Workshops at the end of long rural lines see the mains sag when neighbours start up and climb at night. Their machine tools then trip or burn out drives. They need a three-phase servo voltage stabilizer in a floor cabinet that holds the supply steady for the whole shop. The three phases rise and fall together there, so they may be corrected together.

The cabinet stands indoors in a dusty room, with a gangway in front and behind. Nobody will clean filters, so it has to cool itself without a fan. If it fails, the shop must be able to run straight from the mains after a short break. Opening a door must make the regulating parts dead. It is lifted off the truck from above, with vertical slings.

It is a middle-priced product. The maker builds switchgear cabinets and winds transformers. The volume can't pay for hardened press tools or die-casting moulds, and fitting is by hand.

| Item | Target or limit |
|---|---|
| Load | 200 A a phase at 380 V, 50 Hz, continuous |
| Mains | 315 to 445 V |
| Output | 380 V ± 3 % |
| Correction from one end of the range to the other | 6 s at most |
| Width × depth × height, over everything | 1150 × 850 × 1850 mm |
| Mass | 650 kg at most |
| Loss at full load | 2.5 kW at most |
| Short-circuit current on site | 8 kA |
| Enclosure | IP20, IEC 60529; room up to 40 °C |
| Cables | single cores 19 to 24 mm across, M10 lugs; in at the left, out at the right, 1.3 to 1.55 m above the floor |
| Volume | 300 a year |

The designer's answer:

**How much voltage has to move**

200 A at 380 V is 132 kVA, so I build to the next common rating: 150 kVA, 228 A. In phase voltages the mains runs from 182 to 257 V around 219 V, and I must add or subtract 37.5 V. At 315 V a 200 A load draws 200 × 380/315 = 241 A from the mains.

A variable autotransformer in the line would put all of that current through sliding carbons. I prefer to correct only the difference. A series transformer in each phase adds or subtracts a voltage, and a small regulator with sliding brushes feeds its primary. With 63 primary and 14 secondary turns, the brushes carry 14/63 of the line current: 54 A instead of 241 A.

The regulator has one straight column for each phase, 240 turns at 220 V. One brush working against a centre tap would give ±100 V, and the series ratio and brush current would have to double, to 107 A. So I run two brushes on each column, front and rear, in opposite directions. At ±200 mm they stand 400 mm apart on a 440 mm winding, which gives 220 × 400/440 = 200 V, and 200 × 14/63 = 44.4 V in the line.

The columns hang on the regulated side. Fed from the mains side, they would see only 182 V at the lowest mains and yield 36.7 V, which is too little.

**Carbons on bare copper**

Each holder has three carbons of hard electrographite with noses 32 × 3.4 mm, 3.3 cm² together. At my full rating on 304 V mains the line takes 285 A and a holder 63 A, or 19 A/cm². That is hard work for a carbon: handbooks give about 12 A/cm² for continuous duty, and even 54 A makes 16. To keep the holders within the 140 mm column pitch I need a grade whose maker rates it for this; without one, holders and columns must grow before release. A thicker nose would bridge more turns. As drawn, the three noses span 3.9 mm of the helix and touch three turns at most, so they short 1.83 V. That is less than the 2.4 V that two contacts drop. But a fourth turn is only 0.1 mm further and would make it 2.75 V, so the tolerances of strip and carbon have to be worked out.

The column is 1.5 × 12 mm strip wound on edge, with its outside polished bare. Its core works at 0.92/(222 × 0.0053) = 0.78 T on the gross section, so ordinary electrical steel will do. The series core runs at 1.5 T on the same basis. It gets grain-oriented steel with mitred corners.

**Moving six holders with one motor**

Lead screws of 5 mm pitch would have to turn at 800 rpm to cover 400 mm in 6 s, and the two sides need opposite directions. Two loops of 06B chain, running up the front and down the rear, give the opposite motion for nothing and balance the carriages. A 30 rpm synchronous gear motor on 16-tooth sprockets moves 152.4 mm a turn, or 76 mm/s. The full 400 mm takes 5.3 s.

The motor's 4 N m at 24.4 mm radius gives 164 N, and I count on 145 N after the chains. Eighteen carbons at 5.5 N and a friction of 0.33 take 33 N, and about 45 N with the hanging leads. Limit switches stop the motor at 200 mm, and collars stop the carriages 10 mm further on.

The brushes run on cast nylon rollers along four 20 mm chromed rods. The same rods tie the core together: a disc spring on each gives about 2 kN, which presses the yokes on the limbs.

If the unit started with its brushes at the wrong end, it would add 44 V to an already high mains. So the start button first runs the carriages level, by two switches on a cam, and only then pulls in the input contactor.

**Fitting two transformers under the switchgear**

The regulator is 580 mm wide over its clamps and the series transformer 610 mm. End to end they need 1190 mm, over the limit before there is any cabinet. Stacked, they fail too: 914 mm to the top of the motor, 490 mm of series core and 530 mm of switchgear make 1934 mm. I turn the series transformer by 90 degrees beside the regulator, and both fit in a cabinet 1000 mm wide.

The switchgear plate goes above them, where the cables arrive. The price is that the switchgear stands in the transformers' warm air, for which the breaker's derating is still to be calculated.

Both cores stand on two folded bearers of 4 mm steel. Even with the whole 550 kg at mid-span, each sees 2.7 kN × 996 mm/4 = 670 N m on a section modulus of about 11,400 mm³, or 60 MPa, against a yield of 235.

**Sheet, copper and insulation**

At 300 a year the sheet parts are cut flat, and every fold has an inside radius of one thickness: 2 mm for the frame, 1.5 mm for skins, 3 and 4 mm where threads or loads need it. The frame is welded and powder-coated as one. The slotted doors, rear panel and lower side panels are punched, because they repeat one slot hundreds of times.

Power runs in copper bars of 25 × 5 mm: 285 A/125 mm² = 2.3 A/mm². They are sawn or bent, drilled and tinned, and most are epoxy-coated between joints. Boards, cleats and braces are sawn or routed from glass-epoxy. The brush boxes have fans of pockets and tunnels, so they are investment-cast in brass, which needs only a wax tool.

I buy the breaker (315 A, 25 kA), both contactors, the load-break changeover, fuses, terminal blocks, relays, instruments, motor, chains, bearings and locks.

**From bare frame to shut doors**

The frame comes coated, with its interlock switches fitted. The series transformer goes in through the front, then the regulator, then the switchgear plate with its devices. The bars come in through the open back, followed by the terminal boxes, blocks and earth bar. Most harnesses follow; the motor's goes in before the bars. The left door is wired on the bench, and both doors are hung; side panels, rear panel and roof close the cabinet.

**Against the brief**

- Load: conductors are sized for 228 A, against 200 A. Temperature rise at 40 °C is to be tested.
- Mains range: to be tested at full load. There are 44.4 V of correction against 37.5 V, and the 6.9 V left over has to cover the drops in windings and carbons.
- Output ± 3 %: to be tested. One turn of movement at both brushes is only 0.4 V in the line, but the motor has no brake, and the board watches one phase. Run-on and the phases' spread must be set against the 6.6 V a phase that 3 % allows.
- Correction time: met, 400 mm at 76 mm/s takes 5.3 s, against 6 s.
- Size: met. Over hinges, panel screws and roof bolts it is 1014 × 740 × 1661 mm, against 1150 × 850 × 1850 mm.
- Mass: estimated at 550 kg, to be weighed.
- Lifting: M16 eye bolts go in place of the four roof bolts. If two of them carry it all, each has about 275 kg, and somewhat more on the side of the series transformer. M12 would bear 340 kg for a straight pull, which leaves a thin margin; M16 bears 700 kg, more than twice those 275 kg. The bosses under the roof are 35 mm wide, like the eye bolt's collar. The welded bosses need a proof load.
- Loss: estimated at 2 kW, to be tested.
- Short circuit: to be tested. At 10 kA, with a 17 kA peak, bars 48 mm apart push with 2 × 10⁻⁷ × 17,000²/0.048 = 1.2 kN/m.
- IP20: slots are 4.5 mm, door gaps 3 mm and the gap under the roof 8 mm, all below the 12.5 mm probe. The cable openings depend on the terminal covers and are to be probed.
- No fan: none is fitted. Air leaves by about 400 cm² of high slots and the gap under the roof; whether that is enough, the temperature test must show.
- Dust: there is no filter to clean, but creepage distances under dust and carbon aren't shown, and need working out.
- Cables: met. The openings reach from 1384 to 1487 mm, within 1300 to 1550 mm, and the covers leave 28 mm for cores of 24 mm, with M10 studs behind them. Lugs are bolted from the sides, though: the buyer must be asked for room there.
- Running from the mains: met, by one handle behind the right door. The load is off from the opening of that door to the end of the throw.
- Dead on opening: each door drops the input contactor, which makes both transformers dead; to be proved on the first unit. The link bars to the input contactor, the bypass bars and, on bypass, the output bars stay live until the breaker is off, and the incoming bars until the supply is isolated upstream. Protection from them is missed: all these bars must get fixed, finger-proof screens, which only a tool removes, wherever the switchgear plate leaves them open: behind, below and at its edges. They may cost some air, so the temperature test has to be run with them in place.
- Cost: not costed.

Other weak spots: the rear carbons are changed from behind, with the rear panel off, and that panel has no interlock, so dead regulating parts are missed on that side. It must get a switch of its own, in series with those of the doors. A single sagging phase can't be corrected alone.

**Still to be drawn**

The model that follows lacks two things, and each of them holds up its release:
- the screens round the live bars: their cut-outs for bars and cables, their distance from bare copper, their fixings and the air they leave have to be worked out
- the rear panel's switch: its place, and a way for its wires round those bars and screens, have to be worked out

design.py (build123d, millimetres) builds the pieces and their assembly, and ends with product, the parts list, where each made piece names the folder of its shop programs. Its other words: bodies: what moves as one, the first standing still; joins: how the copies of a body hold; joints: a tree, each at 0 in the pose drawn; stops: copies that meet at the end of a range; couples: gears, screws, belts and cables; followers: pushed along until they touch; order: each copy with the way it comes from, and how far; show: about six seconds of the product at work; yearly: how many are made in a year; spec: the ratings, loads, sizes and flows of such a product; drives: what moves each axis; tools: tool points with their payload; harnesses: wires and cables with their ends, holds and runs, cut to length. Part 1 of 6:

FILE: design.py
"""Three-phase compensating servo voltage stabilizer, 150 kVA, in a two-door floor cabinet."""

import math
from collections import defaultdict
from itertools import accumulate

from build123d import *


# Sheet; every bend has an inside radius of one thickness
SKIN_T, FRAME_T, PLATE_T, CHANNEL_T = 1.5, 2, 3, 4
CORNER_GAP = 0.2

# Frame
WIDTH, DEPTH, HEIGHT = 1000, 720, 1650
ROOF_H, ROOF_GAP, ROOF_BOLT_IN, ROOF_BOLT_L = 20, 8, 35, 30
FRAME_H = HEIGHT - ROOF_H - ROOF_GAP
POST_W, POST_RETURN, JAMB_LIP = 68, 40, 16
SILL_H, RAIL_H, RAIL_FLANGE = 124, 96, 30
REBATE, LIP = 22, 15
FRONT_OPENING, SIDE_OPENING = WIDTH - 2 * POST_W, DEPTH - 2 * POST_W
HEAD_Z, CAP_Z = FRAME_H - RAIL_H, FRAME_H - FRAME_T
POST_CAP_T, BOSS_D, BOSS_H = 6, 35, HEIGHT - SKIN_T - CAP_Z  # a boss is as wide as the collar of a DIN 580 eye bolt M16
MIDDLE_Z = (SILL_H + HEAD_Z) / 2
BEARER_W, BEARER_Y, BEARER_TOP = 100, 170, 80
SHELF_IN, SHELF_LEG, SHELF_TOPS = 110, 35, (1040, 1384)
PEG_X, PEG_IN, PEG_D, PEG_HOLE = 200, 12, 6.5, 7
PEG_L, PEG_COLLAR_D, PEG_CHAMFER = 5, 12, 1.5
LUG_L, LUG_W, LUG_STEP = 56, 30, 22
FOOT_W, POST_INSIDE = POST_RETURN - FRAME_T, POST_W - 2 * FRAME_T

# Doors and panels
DOOR_GAP, PANEL_GAP = 3, 2
DOOR_H = HEAD_Z - SILL_H - 2 * DOOR_GAP
LEFT_DOOR_W = 358
RIGHT_DOOR_W = FRONT_OPENING - LEFT_DOOR_W - 3 * DOOR_GAP
LEFT_DOOR_X = -FRONT_OPENING / 2 + DOOR_GAP + LEFT_DOOR_W / 2
RIGHT_DOOR_X = FRONT_OPENING / 2 - DOOR_GAP - RIGHT_DOOR_W / 2
DOOR_SWING, DOOR_OPEN = 187, 150
PANEL_W = SIDE_OPENING - 2 * PANEL_GAP
PANEL_H = (HEAD_Z - SILL_H - RAIL_H) / 2 - 2 * PANEL_GAP
PANEL_ZS = (SILL_H + PANEL_GAP + PANEL_H / 2, HEAD_Z - PANEL_GAP - PANEL_H / 2)
REAR_W, REAR_H = FRONT_OPENING - 2 * PANEL_GAP, HEAD_Z - SILL_H - 2 * PANEL_GAP
PANEL_SCREW_IN, PANEL_SCREW_L = 40, 12
PANEL_SCREW_ZS = [z + PANEL_H / 2 - PANEL_SCREW_IN for z in PANEL_ZS]
SLOT_L, SLOT_W, SLOT_PITCH, SLOT_ROWS = 48, 4.5, 9.5, 62
LEFT_SLOTS, RIGHT_SLOTS, SIDE_SLOTS = 24, 32, 48
REAR_SLOTS = 64
DOOR_VENT_Y, SIDE_VENT_X = 556, 163
ENTRY_L, ENTRY_H, ENTRY_Z = 444, 103, 1435
TRIM_LAP, TRIM_T = 6, 2
TIE_HOLE_D, TIE_HOLE_PITCH, TIE_HOLE_Z = 5, 70, 1303
HINGE_D, HINGE_LEAF_H, HINGE_PIN_D, HINGE_ZS = 12, 25, 6, (315, 1358)
HINGE_X, HINGE_Y = (FRONT_OPENING - DOOR_GAP) / 2, -DEPTH / 2 - 6.5
LOCK_W, LOCK_H, LOCK_X, LOCK_Z = 32, 118, -22.5, 823
LOCK_CUT, LOCK_BODY = (26, 110), 16
SPINDLE_Y, SPINDLE_D, SPINDLE_SQUARE, HANDLE_PIVOT = 46, 12, 8, 5.7
CAM_REACH, CAM_W, CAM_IN, LOCK_SCREW_YS = 62, 20, REBATE + 0.5, (-35, 5)
RAMP_W, RAMP_L, RAMP_ANGLE = 30, 14, 15  # the cam's lead-in
HANDLE_LIFT, LOCK_TURN = 35, 90
DOOR_BOLT_X, DOOR_BOLT_IN, DOOR_BOLT_THROW, DOOR_BOLT_SCREWS = -100, 40, 12, 26
DOOR_BOLT_CATCH, DOOR_BOLT_SLOT = 6, (14, 8.5)
EARTH_STUD_IN, EARTH_STUD_Z, BOND_TIE_DOWN = 32, 740, 70  # on door and post
STIFFENER, STIFFENER_XS = (1160, 28, 14), (-92, 355)  # length, width and depth inside; on the left and right door
FOLDER, FOLDER_Z = (240, 220, 24), 540  # pocket for A4 papers
INTERLOCK_XS, INTERLOCK_DOWN, INTERLOCK_STROKE, PLUNGER_D, SWITCH_BRACKET_W = (-30, -155), 38, 6, 10, 40  # for the right and left door

# Instruments, from the middle of their well
WELL_W, WELL_H, WELL_Z, WELL_DEPTH, WELL_ANGLE = 200, 430, 1217, 15, 70
FASCIA_W, FASCIA_H, FASCIA_T = 187, 417, 1
FASCIA_STACK = FASCIA_T + SKIN_T
ROW_PITCH = 57
ROW_YS = [-52 + ROW_PITCH * row for row in range(5)]
METER_X, LAMP_X, BUTTON_X, BUTTON_Y, SELECTOR_X, SELECTOR_Y = -33, 50, 31, -112, 58, -169
METER_BEZEL, METER_WINDOW = (66, 38), (60, 31)
METER_CUT, METER_DEPTH, METER_STUDS = (61, 33), 30, 36
METER_COVER, METER_COVER_T, METER_COVER_WAIST, WIRE_SLOT = (60, 38, 18), 2, 11, 7
DEVICE_D, DEVICE_HOLE, DEVICE_THREAD, DEVICE_DEPTH = 22, 22.5, 14, 48  # IEC 60947-5-1, 22 mm devices
DEVICE_BODY_D, DEVICE_MOUTH, MOUTH_D, MOUTH_PITCH, MOUTH_DEPTH = 19, (7, 0, -42), 4, 8, 7  # screw terminals
METER_STUD_SEAT, BLOCK_W, BLOCK_MOUTH_Z, BLOCK_WAYS, ROCKER_DEPTH, ROCKER_TABS = METER_DEPTH + 8, 43, -43, 5, 20, 9
ROCKER_BEZEL, ROCKER_CUT = (23, 29), (20, 26)
SELECTOR_PLATE, SELECTOR_SETS = 46, (180, -30)
JOG_THROW = 30  # of the left knob, each way against its spring
METER_SPOTS = [(METER_X, y) for y in ROW_YS]
LAMP_SPOTS = [(LAMP_X, y) for y in ROW_YS]
BUTTON_SPOTS = [(-BUTTON_X, BUTTON_Y), (BUTTON_X, BUTTON_Y)]
SELECTOR_SPOTS = [(-SELECTOR_X, SELECTOR_Y), (SELECTOR_X, SELECTOR_Y)]

# Regulator, from the middle of its core: one layer of strip on edge, 0.92 V a turn, 0.8 T
REG_X = -135
REG_STEPS = ((80, 40), (64, 62), (38, 80))  # width and stack of each packet
REG_PITCH, REG_WINDOW, REG_YOKE_H = 140, 486, 70
REG_STACK, REG_SHEET = REG_STEPS[-1][1], 0.5
COLUMN_TURNS, COLUMN_STRIP, COLUMN_VOLTS, COLUMN_AMPS = 240, (1.5, 12), 220, 58  # in the end turns at full stroke: 3.2 A/mm2
REG_CLAMP_W, REG_CROSS_BOLT_X, REG_CLAMP_BOLT_Y = 40, 195, 64
END_PLATE_T, REG_END_PLATE = 5, (406, 130)
FORMER_BORE, COLUMN_BORE, COLUMN_D, COLUMN_H = 90, 96, 120, 440
COLUMN_PAD_T = 3
FORMER_H = REG_WINDOW - 2 * (END_PLATE_T + COLUMN_PAD_T)
RING_BORE, RING_D, RING_H = COLUMN_BORE + 0.2, 116, (FORMER_H - COLUMN_H) / 2
TAG_W, TAG_T, TAG_REACH, TAG_ANGLE, TAG_STUD_L = 18, 3, 74, 156, 16
TAG_Z = (COLUMN_H + TAG_T) / 2 - COLUMN_STRIP[0]
BEAM_L, BEAM_H, BEAM_W, BEAM_X = 400, 70, 50, 240
REG_TOP = REG_WINDOW / 2 + REG_YOKE_H
REG_Z = BEARER_TOP + BEAM_H + REG_TOP
SLING_HOLE = 20

# Brush drive: ISO 606 chain 06B, bearings 6001
CHAIN_PITCH, CHAIN_ROLLER, CHAIN_INSIDE, CHAIN_W, CHAIN_PINS, CHAIN_H = 9.525, 6.35, 5.72, 10.5, 13.5, 8.2
TEETH, TOOTH_W, HUB_D, HUB_L, HUB_SCREW_Z = 16, 5.3, 30, 19, 12
PITCH_R = CHAIN_PITCH / 2 / math.sin(math.pi / TEETH)
LINKS_ACROSS, LINKS_UP, LINKS_TO_MOTOR, MOTOR_CHAIN_SLOPE = 21, 73, 12, 22.5
SHAFT_Y, SHAFT_Z = LINKS_ACROSS * CHAIN_PITCH / 2, LINKS_UP * CHAIN_PITCH / 2
CHAIN_X, MOTOR_CHAIN_X = 215, 47
SHAFT_D, SHAFT_FLAT, FLAT_L, SHAFT_CHAMFER = 15, 0.5, 10, 0.8
BEARING_BORE, BEARING_RACE, BEARING_D, BEARING_W, RACEWAY_D, RACEWAY_W = 12, 17.1, 28, 8, 15.5, 3.5
HOUSING_D, HOUSING_T, HOUSING_BORE, HOUSING_SCREWS, HOUSING_CHAMFER = 54, 12, 22, 41, 0.5
WAVE_WASHER, WAVE_FREE = (21, 27, 1.5), 3  # behind each outer ring, as fitted
SEAT_DEPTH = BEARING_W + WAVE_WASHER[2]
SHAFT_SHOULDER, JOURNAL_L = BEAM_X - HOUSING_T, BEARING_W + 1
FLAT_ZS = (HUB_SCREW_Z - CHAIN_X, MOTOR_CHAIN_X - HUB_SCREW_Z, CHAIN_X - HUB_SCREW_Z)
MOTOR_Y = -SHAFT_Y + LINKS_TO_MOTOR * CHAIN_PITCH * math.cos(math.radians(MOTOR_CHAIN_SLOPE))
MOTOR_Z = SHAFT_Z + LINKS_TO_MOTOR * CHAIN_PITCH * math.sin(math.radians(MOTOR_CHAIN_SLOPE))
MOTOR_FACE_X, MOTOR_SHAFT_D, MOTOR_SCREWS, MOTOR_FOOT_XS = 20, 12, (80, 100), (-40, 0)
GUARD, GUARD_SCREWS, GUARD_SPACER, GUARD_SLOT = (190, 74, 26), 40, 35, SHAFT_D + 5
TRAVEL, OVERRUN = 200, 10  # to where a limit switch opens, and on to the collars

# Brush carriage, from the column's axis and the plane of the carbons
CARBON_L, CARBON_W, CARBON_T, CARBONS, CARBON_PITCH = 20, 32, 4.7, 3, 32
NOSE_L, NOSE_T = 9, 3.4  # the carbon's wearing end: 15 A/cm2 at rated load, 19 on the lowest mains
CARBON_ANGLES = [(k - (CARBONS - 1) / 2) * CARBON_PITCH for k in range(CARBONS)]
SPRING_D, SPRING_WIRE, SPRING_COILS, SPRING_FITTED, SPRING_FREE = 5, 0.5, 25, 18, 41  # 5.5 N new, 3.6 N at the wear limit of 8 mm
BOX_H, HOOD_H, BOX_WALL, BOX_MOUTH_R, BOX_RIB_R = 10, 7.5, 2.5, 64, 81  # the boxes of two phases stand 20 apart
BOX_CORNER, CAST_FILLET, TUNNEL_FILLET = 3, 1, 0.6
SHUNT_D, SHUNT_RADII, SHUNT_H, SHUNT_SUNK, SHUNT_BEND = 2.5, (75, 86), 15, 3.5, 5
SHUNT_HOLE, CARBON_BACK, BOX_TOP = SHUNT_D + 0.1, COLUMN_D / 2 + CARBON_L, BOX_H - CARBON_T / 2
EYE_R, EYE_W, EYE_T = 93, 8, 1.5
BOX_POCKETS = {"carbon": (CARBON_W + 0.2, CARBON_BACK + 3, 2.5, CARBON_T + 0.1),  # width, reach, corner and depth
               "spring": (SPRING_D + 0.4, CARBON_BACK + SPRING_FITTED + 0.8, 1.6, SPRING_D + 0.3),
               "shunt": (SHUNT_D + 1.5, SHUNT_RADII[0] + 4, 1.6, BOX_H)}
SHUNT_ROUTE = [(SHUNT_RADII[0], CARBON_T / 2 - SHUNT_SUNK), (SHUNT_RADII[0], SHUNT_H), (SHUNT_RADII[1], SHUNT_H), (SHUNT_RADII[1], BOX_TOP)]
CARRIAGE_FACE = SHAFT_Y + PITCH_R - CHAIN_H / 2
BRUSH_BAR_L, BRUSH_BAR_H, BRUSH_BAR_T, BRUSH_BAR_Z = 480, 60, 12, -28
BRUSH_BAR_Y = CARRIAGE_FACE - CHANNEL_T - BRUSH_BAR_T
BRACKET_LEG_W, BRACKET_BOLTS, CARRIAGE_SCREWS, SLEEVE_DS, SLEEVE_PROUD = 60, 40, (28, 36), (9, 14), 2
CARRIAGE_XS, CARRIAGE_H = (190, 276), 116
CHAIN_CLAMP, CLAMP_GAP, CLAMP_GROOVE = (42, 20, 12), 0.5, CHAIN_PINS + 0.5
ROLLER_D, ROLLER_WAIST, ROLLER_L, ROLLER_SPAN, ROLLER_BOSS = 30, 20, 24.6, 80, (12, 1)
AXLE_D, AXLE_L = 8, 25
ROD_D, ROD_X, ROD_Y = 20, 267, CARRIAGE_FACE + AXLE_L / 2
ROD_THREAD, ROD_END_L, ROD_CHAMFER, ROD_GAP = 12, 22, 1, 2
DISC_SPRING = (12.2, 25, 1.25)  # DIN 2093, 2 kN on each rod
ROLLER_GROOVE_R, ROLLER_BORE = ROD_D / 2 + 0.2, AXLE_D + 0.2
ROLLER_X = ROD_X - (ROD_D + ROLLER_WAIST) / 2
COLLAR_D, COLLAR_H = 40, 12
LIMIT_X, LIMIT_SCREWS, LIMIT_PIVOT, LIMIT_ARM, LIMIT_SWING = 221, 16, (14, 6, -42), (39, -8), 37  # met at 186, open at 20 degrees

# Level cam on the front carriage and its two switches, from the middle of the core: within 16 of level it presses the lower one alone
LEVEL_SWITCH, LEVEL_SCREWS, LEVEL_MOUTH = (30, 62, 30), 20, (0, -55, 15)  # EN 50047 position switch
LEVEL_REACH, LEVEL_ROLLER_D, LEVEL_STEM_D, LEVEL_STROKE, LEVEL_OVERTRAVEL = 30, 12, 8, 4, 1  # it switches at half its stroke
LEVEL_X, LEVEL_Y, LEVEL_ZS = BEAM_X + BEAM_W, CARRIAGE_FACE - CHANNEL_T - PLATE_T + LEVEL_STROKE - LEVEL_REACH, (75, 107)
LEVEL_CAM_W, LEVEL_CAM_YS, LEVEL_ARM, LEVEL_CAM_SPOTS = 20, (-120, 110), (60, 40), ((49, -12), (49, 12))
LEVEL_FOOT, LEVEL_DROP, LEVEL_BRACKET_YS, LEVEL_FOOT_XS, LEVEL_TIE_DOWN = 44, 190, (-14, 32), (-36, -20), 70

# Series transformer, from the middle of its core: 200 V across the brushes gives 44.4 V, at 1.56 T
SER_X = 320
SER_STEPS = ((110, 48), (85, 84), (50, 108))
SER_PITCH, SER_WINDOW, SER_YOKE_H = 205, 310, 90
SER_STACK, SER_SHEET = SER_STEPS[-1][1], 0.3
PRIMARY_TURNS, PRIMARY_STRIP, SECONDARY_TURNS, SECONDARY_STRIP, SECONDARY_STRANDS = 63, (7.1, 3), 14, (12.5, 4), 2
HERTZ, BRUSH_VOLTS, LINE_AMPS = 50, 200, 285
BRUSH_AMPS = round(LINE_AMPS * SECONDARY_TURNS / PRIMARY_TURNS)
SER_Z = BEARER_TOP + SER_YOKE_H + SER_WINDOW / 2
SER_CLAMP_L, SER_CLAMP_W, SER_CROSS_BOLT_X, SER_BOLT_Y = 610, 45, 272, 80
SER_END_PLATE = (610, 196)
SER_FORMER_BORE, PRIMARY_DS, SECONDARY_DS, WINDING_H, LEAD_PAD_Y = 121, (128, 150), (166, 190), 260, 94
DUCT, STICKS, STICK_W, STICK_CORNER = (SECONDARY_DS[0] - PRIMARY_DS[1]) / 2, 6, 6, 1
BLOCKS, BLOCK_L, BLOCK_R = 4, 26, 79
BLOCK_H = (SER_WINDOW - WINDING_H) / 2 - END_PLATE_T
BOARD_H, BOARD_T, BOARD_BOLT_X, LEAD_BOLT_Z = 148, 10, 294, 285
BOARD_FACE = SER_STACK / 2 + SER_CLAMP_W + BOARD_T
STRIP_W, STRIP_T, STRIP_X = 15, 2, 45
TIE_ROD_L = 350
FUSE_CENTRES, FUSE_BODY, FUSE_TAG_W, FUSE_TAG_T = 78, (44, 29, 45), 22, 2  # bolted tags as DIN 43653, size 00
FUSE_SWITCH, FUSE_SWITCH_Z, FUSE_SWITCH_TABS = (30, 16, 12), 27, 12  # microswitch over the fuse's striker
SLEEVE_HOLES, SLEEVE_FLANGES = {6: 12, 10: 18}, {6: (16, 2), 10: (22, 5)}  # of the boards' threaded sleeves, by thread
SLEEVE_SHANKS = {d: hole + 0.05 for d, hole in SLEEVE_HOLES.items()}  # before knurling
FUSE_GUARD, FUSE_GUARD_SCREWS, FUSE_GUARD_POST = (520, 100), 490, 60
FUSE_TURNS, FUSE_SPACER_TOP = (180, 0, 0), 21.5  # by phase: the outer fuses point inward
LEAD_BRACKET_X, LEAD_ARM_X, LEAD_ARM_L, LEAD_ARM_W, CLIP_HOLE_Z = 280, 16, 72, 24, 42
CLIP_BORE, CLIP_D, CLIP_W, CLIP_REACH, CLIP_TAB = 16, 20, 15, 20, 3  # DIN 3016

# Moulded barrier blocks behind the cable openings: four ways, each with a stud M10 for the cable's lug and a captive nut for the bar
BLOCK_IN, TERMINAL_PITCH, TERMINAL_DEPTH = 68, 48, 80
TERMINAL_BED, TERMINAL_H, BARRIER_T, BARRIER_CORNER = 22, 66, 8, 10
BARRIERS_L = 4 * TERMINAL_PITCH + BARRIER_T
END_BRACKET_H, END_BRACKET_T, END_CHEEK, END_FOOT = 25, 2, 14, 20
TERMINAL_LINK, LINK_BACK, LINK_PROUD, LINK_Y, LINK_STUD_L, LINK_NUT = (32, 62, 5), 4, 3, 16, 25, (16, 14)
TERMINAL_SCREWS, COVER_T, COVER_CLIP, COVER_BARB = (222, 44), 2, (16, 18), (0.6, 3)
FLAP_IN, TONGUE = 11, (26, 30)  # for single cores of 19 to 24
TERMINAL_BOX = (468, 118, 105)
BOX_WINDOW, BOX_SLOT = (BARRIERS_L, 30, 5), (30, 9)  # for the four live bars; for the earth bar
TAPPED_DEPTH = 15  # of blind threads in laminate
TERMINAL_Z = SHELF_TOPS[1] + SKIN_T
EARTH_Y, EARTH_BOLT_INS = 135, (62, 92)  # the cable's bolt, and the bar's own

# Switchgear and bars; bar end 25: hole 11 at 12.5 from the end
BAR_W, BAR_T, BAR_END = 25, 5, 12.5
SENSE_SCREW, SENSE_OFF = 4, 30  # a control wire's fuse has a tapped hole of its own, so far from the bar's joint
TAP_FUSE, TAP_FUSE_X, TAP_FOOT, TAP_MOUTH_Z = (22, 18, 52), 18, (10, 1.5), 44
GEAR_SHIM, GEAR_SLOT = (8.4, 24, 2), 15
GEAR_PLATE_W, GEAR_PLATE_H, GEAR_PLATE_FLANGE = WIDTH - 2 * (SHELF_IN + GEAR_SHIM[2]), 530, 35
GEAR_PLATE_Y, GEAR_PLATE_Z, GEAR_BOLT_Y, GEAR_BOLT_DOWN = -180, 1240, 159, 21
BUS_Z = TERMINAL_Z + TERMINAL_BED + BAR_T / 2
BAR_BOLT_X = WIDTH / 2 - BLOCK_IN - LINK_BACK - LINK_Y
LANES = [(lane - 1.5) * TERMINAL_PITCH for lane in range(4)]  # L1, L2, L3, N
LUG_REACH, LUG_HOLE_IN, LUG_WINDOW_H = 40, 25, 30
LUG_Y = GEAR_PLATE_Y + LUG_HOLE_IN
POLE_PITCH, BREAKER_ROWS, BREAKER_SCREWS, BREAKER_SCREW_SEAT = 48, (112.5, -112.5), (48, 170), 62
BREAKER_XS = [pole * POLE_PITCH for pole in (-1, 0, 1)]
BREAKER_Z, TOGGLE_PIVOT, TOGGLE_THROW = 1327.5, 85, 30
CHANGEOVER_X, CHANGEOVER_ROWS, CHANGEOVER_SCREWS, CHANGEOVER_CASE = 190, (95, 0, -95), (160, 244), (165, 230, 135)
CHANGEOVER_Z = BUS_Z - BAR_T - CHANGEOVER_ROWS[0]
BLADE_PIVOT, BLADE_L, BLADE_W, BLADE_PIN = 45, 70, 20, (10, 30)
CROSS_BAR_R, BALL_R = 145, 185
POLE_XS = [CHANGEOVER_X + pole * POLE_PITCH for pole in (-1, 0, 1)]
CONTACTOR_Z, CONTACTOR_PADS, CONTACTOR_SCREWS = 1100, 90, (48, 124)
CONTACTOR_FOOT, PAD_H, PAD_NUT_D, PAD_THREAD = 6, 60, 18, 12
DROP_Y = GEAR_PLATE_Y + PLATE_T + PAD_H + BAR_T / 2
FEED_Z, RETURN_Z, BYPASS_Z, RISER_X, TAP_STEP, STAR_X, CONTROL_NEUTRAL_X = 895, 935, 1345, 309, 22, 295, -150
COIL_YS = (SER_PITCH, 0, -SER_PITCH)
CT_XS, CT_SCREW_X, CT_TOP, CT_STUDS = (-295, -240, -185), 21, 43, 24
COIL_MOUTH, INPUT_MOUTH, AUX_MOUTH = (84, 25, 25), (84, -28, 25), (84, -28, 50)  # the contactors' control terminals
GROMMETS, GROMMET_HOLE, GROMMET_BORE, GROMMET_LIP = ((-305, 1478), (-104, 1115)), 25, 19, 2
GEAR_STUDS, CORE_STUD_AT, SHELF_STUD_X = {"plate": (-350, 1250), "controls": (-245, 1130)}, (180, 200), 20
CLEAT_X, CLEAT_W, CLEAT_H, CLEAT_END, CLEAT_SCREWS = -100, 20, 40, 106, 20
CAP_H, CAP_SLOT, CAP_SCREW_YS = 15, BAR_W + 1, [row * 2 * TERMINAL_PITCH for row in (-1, 0, 1)]
BRACE_L, BRACE_Z, BRACE_CAP_L, BRACE_SCREWS, BRIDGE_Y = 510, 710, 60, 44, SER_PITCH / 2
BRACES_APART = 2 * BOARD_FACE + 3 * BAR_T

# Controls, from the middle of their plate
CONTROL_PLATE, CONTROL_SCREWS, CONTROL_AT, CONTROL_SPACER = (290, 500), (270, 300), (-235, 1200), 15
CONTROL_NOTCH, CONTROL_STUD = 44, (-125, -85)
PCB, PCB_AT, PCB_SCREWS, STANDOFF_H = (200, 100, 1.6), (-20, 15), (94, 88), 12
RAIL_L, RAIL_ATS, RAIL_SCREWS = 175, ((-40, 185), (-30, -157)), 150
DIN_W, DIN_TROUGH, DIN_H, DIN_RECESS = 35, 27, 7.5, 35.3  # IEC 60715 rail 35 x 7.5
MODULE_W, MODULE_H, MODULE_MOUTH_Z, MODULE_TIER = 18, 85, 20, 14  # DIN 43880 modular devices
MODULES = {"Control breaker": 3, "Meter breaker": 2, "Phase relay": 2, "Overvoltage relay": 1, "Alarm buzzer": 1}  # their widths, from the left
MODULE_WAYS = {"Phase relay": [5], "Overvoltage relay": [2, 2], "Alarm buzzer": [2]}  # in each tier of terminals
WAY_PITCH, STRIP_PITCH, STRIP_H, STRIP_MOUTH_Z, END_CLAMP_W = 6, 5.2, 44, 18, 6
STRIP = {"current": ("I1", "I2", "I3", "CT common"), "voltage": ("IN1", "IN2", "OUT1", "OUT2", "OUT3", "N"),
         "start": ("GUARDED", "HOLD", "START", "RUN", "WAIT", "FAULT"), "mode": ("SERVO", "AUTO", "RAISE", "LOWER"),
         "servo": ("START", "CENTRE", "RUN", "RAISE", "RAISE limited", "LOWER", "LOWER limited", "N", "PE")}  # its groups of ways and their nets, from the left
STRIP_WAYS = sum(map(len, STRIP.values()))
SUPPLY_AT, SUPPLY_SCREWS, SUPPLY_LEADS, CAPACITOR_AT, CAPACITOR_LEADS = (96, 185), 80, (0, -28, 29), (95, -180), (0, -25, 14)

# Free lengths of the cables
LOOP_L, BRACE_LEAD_L, BOND_L, DOOR_LOOP_L = 860, 130, 270, 480
LEAD_LS = {"Front": ((215, 143), (225, 138), (315, 160)), "Rear": ((215, 160), (225, 132), (315, 136))}  # brush to bar, last hold to primary

# Tie bases and saddles: place and way of the bundle, seen from the front
TIE_BASE, TIE_SADDLE, SADDLE_FLOOR, INTERLOCK_TIE = 25, (16, 22, 8), 1.5, (-92, 1480)
FLANGE_TIES = {"clamp": (-100, -REG_CLAMP_BOLT_Y, 0), "front flange": (165, -REG_CLAMP_BOLT_Y, 90), "rear flange": (165, REG_CLAMP_BOLT_Y, 90)}  # from above
BEAM_TIE_Y, BRACKET_TIE_ZS, CLEAT_TIE_YS, SHELF_TIE_YS, BOARD_TIE = 100, (40, -15), (-110, LANES[1]), (-100, 170), (SER_PITCH / 2, -90)
LEAD_TIE_YS, FEED_TIE_YS, SENSE_TIE_YS, BRIDGE_TIE_XS = (245, 120, 40, -80), (-60, 40), (140, 50, -50), (365, 215)  # ties round the braces and their bridge
SENSE_RISER_Y = -160  # where the control wires leave their brace
LEAD_OFFS = {1: 5, 2: 8, 3: 9}  # so far the middle of one, two or three leads of 16 mm2 stands off what they are tied to
CONTROL_TIES = {"upper 1": (-30, 90, 0), "upper 2": (55, 90, 0), "riser": (120, 22, 90), "middle 1": (-35, -85, 0), "middle 2": (25, -85, 0),
                "middle 3": (75, -85, 0), "lower 2": (-70, -230, 0), "to motor": (70, -235, -90)}
GEAR_TIES = {"sense 1": (90, 995, 0), "sense 2": (205, 995, 0), "sense 3": (320, 995, 0),
             "supply 1": (-25, 995, 0), "supply 2": (-140, 995, 0), "supply 3": (-255, 1010, 0),
             "supply 4": (-305, 1130, 90), "supply 5": (-305, 1280, 90), "supply 6": (-305, 1430, 90),
             "mains 1": (-110, 1270, 0), "mains 2": (-245, 1285, 0), "mains 3": (-280, 1350, 90), "coil 1": (-60, 1185, 0), "coil 2": (50, 1185, 0),
             "output 1": (165, 1265, 0), "output 2": (95, 1230, 90),
             "back 1": (-180, 1115, 0), "back 2": (-215, 1200, 90), "back 3": (-170, 1320, 90), "back 4": (-220, 1440, 90)}
DOOR_TIE_X, DOOR_TIE_YS = 125, [SELECTOR_Y - 46, *(y - 63 for y in (BUTTON_Y, *ROW_YS))]  # one under each row of instruments, on both sides
LOOP_TIES = {"lower 1": (-120, -230), "door": (-DOOR_TIE_X, -310)}  # the ends of the door's loop
DOOR_TIES = {"cross 1": (-30, -265, 0), "cross 2": (60, -265, 0),
             **{f"{name} {k + 1}": (side * DOOR_TIE_X, y, 90) for name, side in zip(("left", "right"), (-1, 1)) for k, y in enumerate(DOOR_TIE_YS)}}

# ISO 273 clearance holes and the sizes of standard fasteners, by thread
CLEAR = {3: 3.4, 4: 4.5, 5: 5.5, 6: 6.6, 8: 9, 10: 11, 12: 13.5, 16: 17.5}
EARTH_FLANGE, EARTH_STUD_L = 2, 14
STUD_L = 8  # of the M4 terminals of meters and current transformers
HEXAGON = {4: (7, 2.8, 3.2), 6: (10, 4, 5.2), 8: (13, 5.3, 6.8), 10: (16, 6.4, 8.4), 12: (18, 7.5, 10.8), 16: (24, 10, 14.8)}  # flats, head, nut
SPACERS = {"Control spacer": (6, 10, CONTROL_SPACER, 8), "Guard spacer": (5, 10, GUARD_SPACER, CHANNEL_T), "Guard post": (6, 13, FUSE_GUARD_POST, 8)}  # thread, flats, length, stud
SPACER_THREAD = 10
WASHER = {6: (6.4, 12, 1.6), 8: (8.4, 16, 1.6), 10: (10.5, 20, 2), 12: (13, 24, 2.5)}
CONICAL_WASHER = {6: (6.4, 14, 1.5), 8: (8.4, 18, 2), 10: (10.5, 23, 2.5)}  # DIN 6796, pressed flat
SERRATED_WASHER = {8: (8.4, 15, 0.8), 16: (17, 26, 1.2)}  # DIN 6798 A, pressed flat
PAN_HEAD = {3: (5.6, 2.4), 4: (8, 3.1), 5: (9.5, 3.7), 6: (12, 4.6), 8: (16, 6)}
CLINCH_NUT, CLINCH_HOLE = {6: (11, 4, 0.9), 8: (12.7, 5.5, 1.4)}, {6: 8.7, 8: 10.5}  # body, its height and the shank's length; the shank's hole
WELD_NUT = {8: (14, 6.5), 10: (17, 8)}
LOCK_NUT = (10, 6)  # DIN 980 V, M6
FLANGE_NUT = {6: (10, 6, 14.2, 1.1), 8: (13, 8, 17.9, 1.2), 10: (15, 10, 21.8, 1.5), 12: (18, 12, 26, 1.8)}  # DIN 6923: flats, height, flange and its rim

ON = (Align.CENTER, Align.CENTER, Align.MIN)
UNDER = (Align.CENTER, Align.CENTER, Align.MAX)
CUT = Mode.SUBTRACT
BOTH = (-1, 1)
ALONG_X, ALONG_Y, ALONG_Z = (1, 0, 0), (0, 1, 0), (0, 0, 1)


# ---------------------------------------------------------------- Shared features


def corners(width, height):
    """The four corners of a rectangle about the origin."""
    return [(i * width / 2, j * height / 2) for i in BOTH for j in BOTH]


def folded(points, t):
    """Section of a sheet that is folded square along a centre line."""
    line = [Vector(point) for point in points]
    normals = [Vector(0, 0, 1).cross(b - a).normalized() * (t / 2) for a, b in zip(line, line[1:])]
    shifts = [normals[0], *(a + b for a, b in zip(normals, normals[1:])), normals[-1]]
    left, right = ([point + shift * side for point, shift in zip(line, shifts)] for side in (1, -1))
    with BuildSketch() as section:
        Polygon(*right, *reversed(left), align=None)
        for k in range(1, len(line) - 1):
            sides = (left, right) if normals[k - 1].cross(normals[k]).Z > 0 else (right, left)
            for side, radius in zip(sides, (t, 2 * t)):
                fillet(section.vertices().sort_by_distance(side[k])[0], radius)
    return section.sketch


def profile(points, t, length):
    """A folded length along x; the points are its centre line in y and z."""
    with BuildPart() as member:
        with BuildSketch(Plane.YZ.offset(-length / 2)):
            add(folded(points, t))
        extrude(amount=length)
    return member.part


def channel(length, height, flange):
    """A channel along x with the back of its web on y = 0."""
    mid, edge = CHANNEL_T / 2, (height - CHANNEL_T) / 2
    return profile([(flange, -edge), (mid, -edge), (mid, edge), (flange, edge)], CHANNEL_T, length)


def pan(flat_w, flat_h, leg, t, angle, legs=4):
    """A flat with its face on z = 0 and legs folded toward -z, which meet at the corners; three leave it open toward -y."""
    sin, cos = math.sin(math.radians(angle)), math.cos(math.radians(angle))
    with BuildPart() as sheet:
        Box(flat_w, flat_h, t, align=UNDER)
        for turn in range(0, 90 * legs, 90):
            reach, along = (flat_h, flat_w) if turn % 180 else (flat_w, flat_h)
            edge = Rot(0, 0, turn) * Pos(reach / 2, 0, -2 * t)
            with BuildSketch(Plane(edge * Pos(0, 0, 1.5 * t) * Rot(0, 90, 0))):
                Rectangle(t, along)
            revolve(axis=edge.y_axis, revolution_arc=angle)
            root = along / 2 + t * sin - CORNER_GAP
            with BuildSketch(Plane(edge * Rot(0, angle, 0) * Pos(0, 0, t))):
                Polygon((0, -root), (leg, -root - leg * cos), (leg, root + leg * cos), (0, root), align=None)
            extrude(amount=t)
    return sheet.part


def tray(width, height, depth=REBATE, t=SKIN_T, legs=4):
    """A square-folded pan, by its outside sizes."""
    return pan(width - 4 * t, height - 4 * t, depth - 2 * t, t, 90, legs)


def vent_field(count):
    """Two rows of upright slots."""
    with BuildSketch() as field:
        with GridLocations(SLOT_PITCH, SLOT_ROWS, count, 2):
            SlotOverall(SLOT_L, SLOT_W, rotation=90)
    return field.sketch


def tube(bore, outside, length, align=ON):
    with BuildPart() as ring:
        Cylinder(outside / 2, length, align=align)
        Hole(bore / 2)
    return ring.part


def wing(width, length):
    """A lead-in, bent toward -z at the edge of a plate whose face lies on z = 0; that edge is the x axis."""
    bend = Pos(0, 0, -2 * PLATE_T)
    with BuildPart() as ramp:
        with BuildSketch(Plane(bend * Pos(0, 0, 1.5 * PLATE_T) * Rot(90, 0, 0))):
            Rectangle(width, PLATE_T)
        revolve(axis=Axis(bend.position, (-1, 0, 0)), revolution_arc=RAMP_ANGLE)
        with BuildSketch(Plane(bend * Rot(-RAMP_ANGLE, 0, 0) * Pos(0, length / 2, PLATE_T))) as tip:
            Rectangle(width, length)
            fillet(tip.vertices().group_by(Axis.Y)[-1], 3)
        extrude(amount=PLATE_T)
    return ramp.part


def bar_radius(pivot, face, width, thick):
    """Centre-line radius of a bend: inside it has one width on edge, and one thickness flat."""
    return 1.5 * (width if abs(pivot.dot(face)) > 0.5 else thick)


def bent_bar(route, face, holes, width=BAR_W, thick=BAR_T):
    """Flat bar along the corners of a route.
    face: the normal of its broad side at the start; holes: place, axis and thread of each bolt or screw."""
    points, face = [Vector(point) for point in route], Vector(face)
    start = points[0]
    with BuildPart() as bar:
        for corner, onward in zip(points[1:], [*points[2:], None]):
            heading, setback = (corner - start).normalized(), 0
            if onward is not None:
                out = (onward - corner).normalized()
                pivot, angle = heading.cross(out).normalized(), heading.get_angle(out)
                radius = bar_radius(pivot, face, width, thick)
                setback = radius * math.tan(math.radians(angle / 2))
            end = corner - heading * setback
            with BuildSketch(Plane(start, x_dir=face, z_dir=heading)):
                Rectangle(thick, width)
            extrude(amount=(end - start).length)
            if onward is not None:
                with BuildSketch(Plane(end, x_dir=face, z_dir=heading)):
                    Rectangle(thick, width)
                revolve(axis=Axis(end + pivot.cross(heading) * radius, pivot), revolution_arc=angle)
                start, face = corner + out * setback, face.rotate(Axis((0, 0, 0), pivot), angle)
        for at, axis, thread in holes:
            with Locations(Plane(at, z_dir=axis)):
                Cylinder((thread if thread == SENSE_SCREW else CLEAR[thread]) / 2, thick, mode=CUT)
    return bar.part


# ---------------------------------------------------------------- Frame


def make_corner_post():
    """An angle with a return on its side; the origin lies on its outer corner, at half its height."""
    mid = FRAME_T / 2
    with BuildPart() as post:
        with BuildSketch():
            add(folded([(POST_W, mid), (mid, mid), (mid, POST_W - mid), (POST_RETURN, POST_W - mid)], FRAME_T))
        extrude(amount=FRAME_H / 2, both=True)
    return post.part


def make_jamb():
    # Closes the post toward the opening
    mid = FRAME_T / 2
    return profile([(mid, -FRAME_T), (mid, mid - POST_RETURN), (JAMB_LIP, mid - POST_RETURN)], FRAME_T, HEAD_Z - SILL_H + 2 * FRAME_T)


def make_post_cap():
    # Welded into the post on three sides, it carries the lifting boss
    with BuildPart() as cap:
        with BuildSketch():
            with Locations((0, POST_W / 2 - ROOF_BOLT_IN)):
                RectangleRounded(2 * (ROOF_BOLT_IN - FRAME_T), POST_INSIDE, 3)
            Circle(CLEAR[16] / 2, mode=CUT)
        extrude(amount=-POST_CAP_T)
    return cap.part


def make_post_foot():
    # Closes the post from below, and takes a floor anchor M10
    with BuildPart() as foot:
        with BuildSketch():
            RectangleRounded(FOOT_W, POST_INSIDE, 3)
            Circle(CLEAR[10] / 2, mode=CUT)
        extrude(amount=CHANNEL_T)
    return foot.part


def frame_rail(length, height, below, above):
    """Rail between two posts. An edge that borders an opening has a rebate, the other a plain flange."""
    mid = FRAME_T / 2
    low = [(REBATE + mid, -LIP), (REBATE + mid, mid)] if below else [(RAIL_FLANGE, mid)]
    high = [(REBATE + mid, height - mid), (REBATE + mid, height + LIP)] if above else [(RAIL_FLANGE, height - mid)]
    with BuildPart() as member:
        add(profile([*low, (mid, mid), (mid, height - mid), *high], FRAME_T, length))
        if above:
            with Locations((0, PEG_IN, height)), GridLocations(2 * PEG_X, 0, 2, 1):
                Hole(PEG_HOLE / 2, FRAME_T)
    return member.part


def face_rail(height, below, above):
    """Rail of the front or back, butt-welded flush with the posts; the left door's bolts catch in the slots of its rebate."""
    with BuildPart() as member:
        add(frame_rail(FRONT_OPENING, height, below, above))
        with BuildSketch(Plane.XY.offset(height if above else FRAME_T)), Locations([(side * DOOR_BOLT_X, PEG_IN) for side in BOTH]):
            SlotOverall(*DOOR_BOLT_SLOT)
        extrude(amount=-FRAME_T, mode=CUT)
    return member.part


def make_face_sill():
    return face_rail(SILL_H, below=False, above=True)


def make_face_head():
    return face_rail(RAIL_H, below=True, above=False)


def make_side_sill():
    return frame_rail(SIDE_OPENING, SILL_H, below=False, above=True)


def make_mid_rail():
    return frame_rail(SIDE_OPENING, RAIL_H, below=True, above=True)


def make_head_rail():
    return frame_rail(SIDE_OPENING, RAIL_H, below=True, above=False)


def make_floor():
    # Lies on the sills' flanges
    with BuildPart() as floor:
        with BuildSketch():
            Rectangle(WIDTH - 4 * FRAME_T, SIDE_OPENING - 1)
            Rectangle(WIDTH - 2 * POST_RETURN - 1, DEPTH - 4 * FRAME_T)
        extrude(amount=FRAME_T)
    return floor.part


BEARER_BOLT_XS = [REG_X - ROD_X, REG_X + ROD_X, SER_X - SER_BOLT_Y, SER_X + SER_BOLT_Y]


def make_bearer():
    # Carries both transformers
    edge, top, foot = (BEARER_W - CHANNEL_T) / 2, -CHANNEL_T / 2, 2 * FRAME_T - BEARER_TOP
    with BuildPart() as bearer:
        add(profile([(-edge, foot), (-edge, top), (edge, top), (edge, foot)], CHANNEL_T, WIDTH - 2 * FRAME_T))
        with Locations([(x, 0) for x in BEARER_BOLT_XS]):
            Hole(CLEAR[10] / 2)
    return bearer.part


def make_shelf():
    # Carries the switchgear plate, a terminal block and the earth bar
    outer, inner, top = REBATE + FRAME_T + PLATE_T / 2, SHELF_IN - PLATE_T / 2, -PLATE_T / 2
    with BuildPart() as shelf:
        add(profile([(outer, -SHELF_LEG), (outer, top), (inner, top), (inner, -SHELF_LEG)], PLATE_T, SIDE_OPENING))
        with Locations((0, BLOCK_IN)), GridLocations(*TERMINAL_SCREWS, 2, 2):
            Hole(6 / 2)
        with Locations([(side * EARTH_Y, y) for side in BOTH for y in EARTH_BOLT_INS]):
            Hole(CLEAR[10] / 2)
        with BuildSketch(Plane.XZ.offset(-SHELF_IN)), Locations((0, -GEAR_BOLT_DOWN)):
            with GridLocations(2 * GEAR_BOLT_Y, 0, 2, 1):
                SlotOverall(GEAR_SLOT, CLEAR[8])
            with Locations([(x, 0) for x in SHELF_TIE_YS]):
                Circle(4 / 2)
        extrude(amount=PLATE_T, mode=CUT)
    return shelf.part


def make_panel_lug():
    # Reaches from the post round the panel's flange to the back of its face; the origin is its screw hole
    post, front, back = PANEL_SCREW_IN + PANEL_GAP, -PLATE_T / 2, SKIN_T - REBATE - PLATE_T / 2
    foot, step = post - PLATE_T / 2, post - LUG_STEP
    with BuildPart() as lug:
        add(profile([(foot, SKIN_T - POST_RETURN), (foot, back), (step, back), (step, front), (post - LUG_L, front)], PLATE_T, LUG_W))
        Hole(CLEAR[8] / 2)
    return lug.part


def make_switch_bracket():
    # Hangs behind the rebate over the doors and carries an interlock switch; the origin is its hole
    high = INTERLOCK_DOWN - FRAME_T + SWITCH_BRACKET_W / 2
    with BuildPart() as bracket:
        with BuildSketch():
            with Locations((0, (high - SWITCH_BRACKET_W) / 2)):
                RectangleRounded(SWITCH_BRACKET_W, high, 3)
            Circle(DEVICE_HOLE / 2, mode=CUT)
        extrude(amount=-FRAME_T)
    return bracket.part


def make_panel_peg():
    # A panel stands on its collar
    with BuildPart() as peg:
        with Locations((0, 0, -FRAME_T)):
            Cylinder(PEG_D / 2, FRAME_T + PANEL_GAP + PEG_L, align=ON)
        chamfer(peg.edges().sort_by(Axis.Z)[-1], PEG_CHAMFER)
        Cylinder(PEG_COLLAR_D / 2, PANEL_GAP, align=ON)
    return peg.part


def make_lifting_boss():
    # Carries the roof. An eye bolt in place of the roof's bolt seats on its whole collar, with the roof on or off
    return tube(16, BOSS_D, BOSS_H)


# ---------------------------------------------------------------- Roof, panels and doors


def make_roof():
    with BuildPart() as roof:
        add(tray(WIDTH, DEPTH, ROOF_H))
        with GridLocations(WIDTH - 2 * ROOF_BOLT_IN, DEPTH - 2 * ROOF_BOLT_IN, 2, 2):
            Hole(CLEAR[16] / 2)
    return roof.part


def panel(width, height, screw_ys):
    """A tray with its screw holes, and two peg holes in the lower flange."""
    with BuildPart() as sheet:
        add(tray(width, height))
        with Locations([(side * (width / 2 - PANEL_SCREW_IN), y) for side in BOTH for y in screw_ys]):
            Hole(CLEAR[8] / 2)
        with Locations([(side * PEG_X, -height / 2, -PEG_IN) for side in BOTH]):
            Cylinder(8 / 2, 2 * SKIN_T, rotation=(90, 0, 0), mode=CUT)
    return sheet.part


def make_lower_side_panel():
    with BuildPart() as sheet:
        add(panel(PANEL_W, PANEL_H, [PANEL_H / 2 - PANEL_SCREW_IN]))
        with BuildSketch(), GridLocations(2 * SIDE_VENT_X, 0, 2, 1):
            add(vent_field(SIDE_SLOTS), rotation=90)
        extrude(amount=-SKIN_T, mode=CUT)
    return sheet.part


def make_upper_side_panel():
    with BuildPart() as sheet:
        add(panel(PANEL_W, PANEL_H, [PANEL_H / 2 - PANEL_SCREW_IN]))
        with BuildSketch():
            with Locations((0, ENTRY_Z - PANEL_ZS[1])):
                SlotOverall(ENTRY_L, ENTRY_H)
            with Locations((0, TIE_HOLE_Z - PANEL_ZS[1])), GridLocations(TIE_HOLE_PITCH, 0, 3, 1):
                Circle(TIE_HOLE_D / 2)
        extrude(amount=-SKIN_T, mode=CUT)
    return sheet.part


def make_rear_panel():
    # Slotted like the doors
    with BuildPart() as sheet:
        add(panel(REAR_W, REAR_H, [z - MIDDLE_Z for z in PANEL_SCREW_ZS]))
        with BuildSketch(), GridLocations(0, 2 * DOOR_VENT_Y, 1, 2):
            add(vent_field(REAR_SLOTS))
        extrude(amount=-SKIN_T, mode=CUT)
    return sheet.part


def make_edge_trim():
    with BuildPart() as trim:
        with BuildSketch(Plane.XY.offset(TRIM_T)):
            SlotOverall(ENTRY_L + 2 * TRIM_LAP, ENTRY_H + 2 * TRIM_LAP)
            SlotOverall(ENTRY_L - 2 * TRIM_T, ENTRY_H - 2 * TRIM_T, mode=CUT)
        extrude(amount=-SKIN_T - 2 * TRIM_T)
        fillet(trim.edges().filter_by(Plane.XY), 1.5)
        with BuildSketch():
            Rectangle(2 * ENTRY_L, 2 * ENTRY_H)
            SlotOverall(ENTRY_L, ENTRY_H, mode=CUT)
        extrude(amount=-SKIN_T, mode=CUT)
    return trim.part


def make_left_door():
    with BuildPart() as door:
        add(tray(LEFT_DOOR_W, DOOR_H))
        with BuildSketch():
            with Locations((0, WELL_Z - MIDDLE_Z)):
                Rectangle(WELL_W, WELL_H)
            with Locations((0, -DOOR_VENT_Y)):
                add(vent_field(LEFT_SLOTS))
        extrude(amount=-SKIN_T, mode=CUT)
        with Locations((DOOR_BOLT_X - LEFT_DOOR_X, 0, -PEG_IN)):  # for the spring bolts
            Cylinder(PEG_HOLE / 2, DOOR_H, rotation=(90, 0, 0), mode=CUT)
    return door.part


def make_right_door():
    with BuildPart() as door:
        add(tray(RIGHT_DOOR_W, DOOR_H))
        with BuildSketch():
            with GridLocations(0, 2 * DOOR_VENT_Y, 1, 2):
                add(vent_field(RIGHT_SLOTS))
            with Locations((LOCK_X - RIGHT_DOOR_X, LOCK_Z - MIDDLE_Z)):
                Rectangle(*LOCK_CUT)
        extrude(amount=-SKIN_T, mode=CUT)
    return door.part


def make_hinge_leaf():
    """Knuckle with a flag that is welded in the gap between door and post."""
    with BuildPart() as leaf:
        with BuildSketch():
            Circle(HINGE_D / 2)
            with Locations((-DOOR_GAP / 2, 0)):
                Rectangle(2.5, 24, align=Align.MIN)
            Circle(HINGE_PIN_D / 2, mode=CUT)
        extrude(amount=HINGE_LEAF_H / 2, both=True)
    return leaf.part


def make_hinge_pin():
    with BuildPart() as pin:
        with Locations((0, 0, HINGE_LEAF_H + 0.3)):
            Cylinder(10 / 2, 3, align=ON)
        fillet(pin.edges().sort_by(Axis.Z)[-1], 2)
        Cylinder((HINGE_PIN_D - 0.1) / 2, HINGE_LEAF_H + 0.3, align=ON)
        Cylinder(HINGE_PIN_D / 2, HINGE_LEAF_H, align=UNDER)
    return pin.part


def make_lock_case():
    with BuildPart() as case:
        with BuildSketch():
            RectangleRounded(LOCK_W, LOCK_H, 2)
        extrude(amount=5)
        chamfer(case.edges().group_by(Axis.Z)[-1], 1)
        Box(LOCK_CUT[0] - 0.4, LOCK_CUT[1] - 0.4, LOCK_BODY, align=UNDER)
        with BuildSketch(Plane.XY.offset(2.5)):
            Rectangle(21, LOCK_H - 8)
            with Locations((0, SPINDLE_Y)):
                Circle(23 / 2)
        extrude(amount=3, mode=CUT)
        with Locations((0, SPINDLE_Y)):
            Hole((SPINDLE_D + 0.1) / 2)
        with Locations([(0, y, -LOCK_BODY) for y in LOCK_SCREW_YS]):
            Cylinder(5 / 2, 10, align=ON, mode=CUT)
    return case.part


def make_lock_cylinder():
    with BuildPart() as cylinder:
        with BuildSketch(Plane.XY.offset(2.5)) as shield:
            with Locations((0, -38.5)):
                Rectangle(20, 32)
            fillet(shield.vertices().group_by(Axis.Y)[0], 8)
        extrude(amount=5)
        with Locations((0, -38, 7.5)):
            Cylinder(14 / 2, 1.2, align=ON)
            Box(2, 9, 6, mode=CUT)
    return cylinder.part


def make_lock_spindle():
    with BuildPart() as spindle:
        with Locations((0, 0, 2.6)):
            Cylinder(SPINDLE_D / 2, CAM_IN + 2.6, align=UNDER)
            Box(7.8, 5, HANDLE_PIVOT - 2.6, align=ON)
        with Locations((0, 0, HANDLE_PIVOT)):
            Cylinder(5 / 2, 7.8, rotation=(0, 90, 0))
            Cylinder(3 / 2, 20, rotation=(0, 90, 0))
        with Locations((0, 0, -CAM_IN - PLATE_T)):
            Box(SPINDLE_SQUARE, SPINDLE_SQUARE, PLATE_T, align=ON)
            Cylinder(6 / 2, 12, align=ON, mode=CUT)
    return spindle.part


def make_lock_handle():
    """The origin is its pivot."""
    with BuildPart() as handle:
        with BuildSketch(Plane.YZ):
            with Locations((-32.5, 0)):
                SlotOverall(71, 6)
            Circle(3.1 / 2, mode=CUT)
        extrude(amount=10, both=True)
        Box(8, 9, 6, mode=CUT)
    return handle.part

def make_lock_cam():
    # Turns behind the left door's flange; the bent wing meets it first and draws the door home
    bend = Pos(RAMP_W / 2 - CAM_REACH, CAM_W / 2)
    with BuildPart() as cam:
        with BuildSketch() as blade:
            with Locations(((CAM_W / 2 - CAM_REACH) / 2, 0)):
                Rectangle(CAM_REACH + CAM_W / 2, CAM_W)
            fillet(blade.vertices().sort_by_distance(bend.position)[1:], 6)
            Rectangle(SPINDLE_SQUARE + 0.2, SPINDLE_SQUARE + 0.2, mode=CUT)
        extrude(amount=-PLATE_T)
        with Locations(bend):
            add(wing(RAMP_W, RAMP_L))
    return cam.part


def saddle(length, inside, depth):
    """A strap along x whose legs stand on z = 0 and whose web lies behind a device."""
    edge, web = (inside + SKIN_T) / 2, -depth - SKIN_T / 2
    return profile([(-edge, 0), (-edge, web), (edge, web), (edge, 0)], SKIN_T, length)


def make_lock_strap():
    # Draws the lock's case against the door
    pitch = LOCK_SCREW_YS[1] - LOCK_SCREW_YS[0]
    with BuildPart() as strap:
        add(saddle(pitch + 20, LOCK_W - 2, LOCK_BODY - SKIN_T))
        with GridLocations(pitch, 0, 2, 1):
            Hole(CLEAR[5] / 2)
    return strap.part


def make_door_stiffener():
    # Stitch-welded by its legs, it forms a box with the door's skin
    return saddle(*STIFFENER)


def make_document_pocket():
    # Its back lies on z = 0, and it is open toward y
    width, height, depth = FOLDER
    with BuildPart() as pocket:
        Box(width, height, depth, align=ON)
        with Locations((0, 2, 2)):
            Box(width - 4, height, depth - 4, align=ON, mode=CUT)
        with BuildSketch(Plane.XY.offset(depth)):
            with Locations((0, height / 2)):
                Circle(width / 6)
            with GridLocations(width / 2, 0, 2, 1):
                SlotOverall(height / 2, 12, rotation=90)
        extrude(amount=-2, mode=CUT)
    return pocket.part


def make_bolt_pad():
    # Welded inside the left door, under a spring bolt or the saddle of the door's loop
    with BuildPart() as pad:
        Box(DOOR_BOLT_SCREWS + 14, 40, CHANNEL_T, align=UNDER)
        with GridLocations(DOOR_BOLT_SCREWS, 0, 2, 1):
            Hole(4 / 2)
    return pad.part


def make_door_bolt_case():
    # The origin lies on the bolt's axis
    with BuildPart() as case:
        with Locations((0, 0, PEG_IN - SKIN_T - CHANNEL_T)):
            Box(16, 60, 12, align=UNDER)
            Box(DOOR_BOLT_SCREWS + 10, 60, 2, align=UNDER)
        with GridLocations(DOOR_BOLT_SCREWS, 0, 2, 1):
            Hole(CLEAR[4] / 2)
        Cylinder((PEG_D + 0.2) / 2, 60, rotation=(90, 0, 0), mode=CUT)
        with BuildSketch():
            with Locations((0, -DOOR_BOLT_THROW / 2)):
                Rectangle(4.2, DOOR_BOLT_THROW + 4)
            with Locations((4, -DOOR_BOLT_THROW)):  # hold-back notch
                Rectangle(8, 4.2)
        extrude(amount=-8, mode=CUT)
    return case.part


def make_door_bolt():
    # Its bevel rides over the frame as the door is pushed shut
    tip = DOOR_BOLT_IN + DOOR_GAP + DOOR_BOLT_CATCH
    with BuildPart() as bolt:
        with BuildSketch(Plane.XZ.offset(16)):
            Circle(PEG_D / 2)
        extrude(amount=-16 - tip)
        split(bisect_by=Plane((0, tip, PEG_D / 2 - 0.3), z_dir=(0, -1, 1)))
        Cylinder(4 / 2, 10, align=UNDER)
        with Locations((0, 0, -10)):
            Cylinder(10 / 2, 8, align=UNDER)
    return bolt.part


# ---------------------------------------------------------------- Instruments


def instrument_holes(barb_room=0):
    with BuildSketch() as holes:
        with Locations(METER_SPOTS):
            Rectangle(*METER_CUT)
        with Locations(LAMP_SPOTS + BUTTON_SPOTS + SELECTOR_SPOTS):
            Circle(DEVICE_HOLE / 2)
        with Locations((0, SELECTOR_Y)):
            Rectangle(ROCKER_CUT[0], ROCKER_CUT[1] + 2 * barb_room)
    return holes.sketch


def make_instrument_well():
    """Bevelled pan behind the left door's window; its back lies on z = 0."""
    sin, cos = math.sin(math.radians(WELL_ANGLE)), math.cos(math.radians(WELL_ANGLE))
    leg = (WELL_DEPTH - SKIN_T - SKIN_T * (1 - cos)) / sin
    flare = SKIN_T * sin + leg * cos
    with BuildPart() as well:
        add(pan(WELL_W - 2 * flare, WELL_H - 2 * flare, leg, SKIN_T, WELL_ANGLE), rotation=(180, 0, 0))
        extrude(instrument_holes(), amount=SKIN_T, mode=CUT)
    return well.part


def make_instrument_plate():
    with BuildPart() as plate:
        Box(FASCIA_W, FASCIA_H, FASCIA_T, align=UNDER)
        extrude(instrument_holes(barb_room=0.6), amount=-FASCIA_T, mode=CUT)
    return plate.part


def make_meter_strap():
    # Draws all five meters against the plate
    with BuildPart() as strap:
        add(saddle(4 * ROW_PITCH + METER_BEZEL[1], METER_BEZEL[0], METER_DEPTH - FASCIA_STACK))
        with GridLocations(ROW_PITCH, 0, 5, 1):
            Hole(CLEAR[4] / 2)
        with GridLocations(ROW_PITCH, METER_STUDS, 5, 2):
            Hole(18 / 2)
    return strap.part
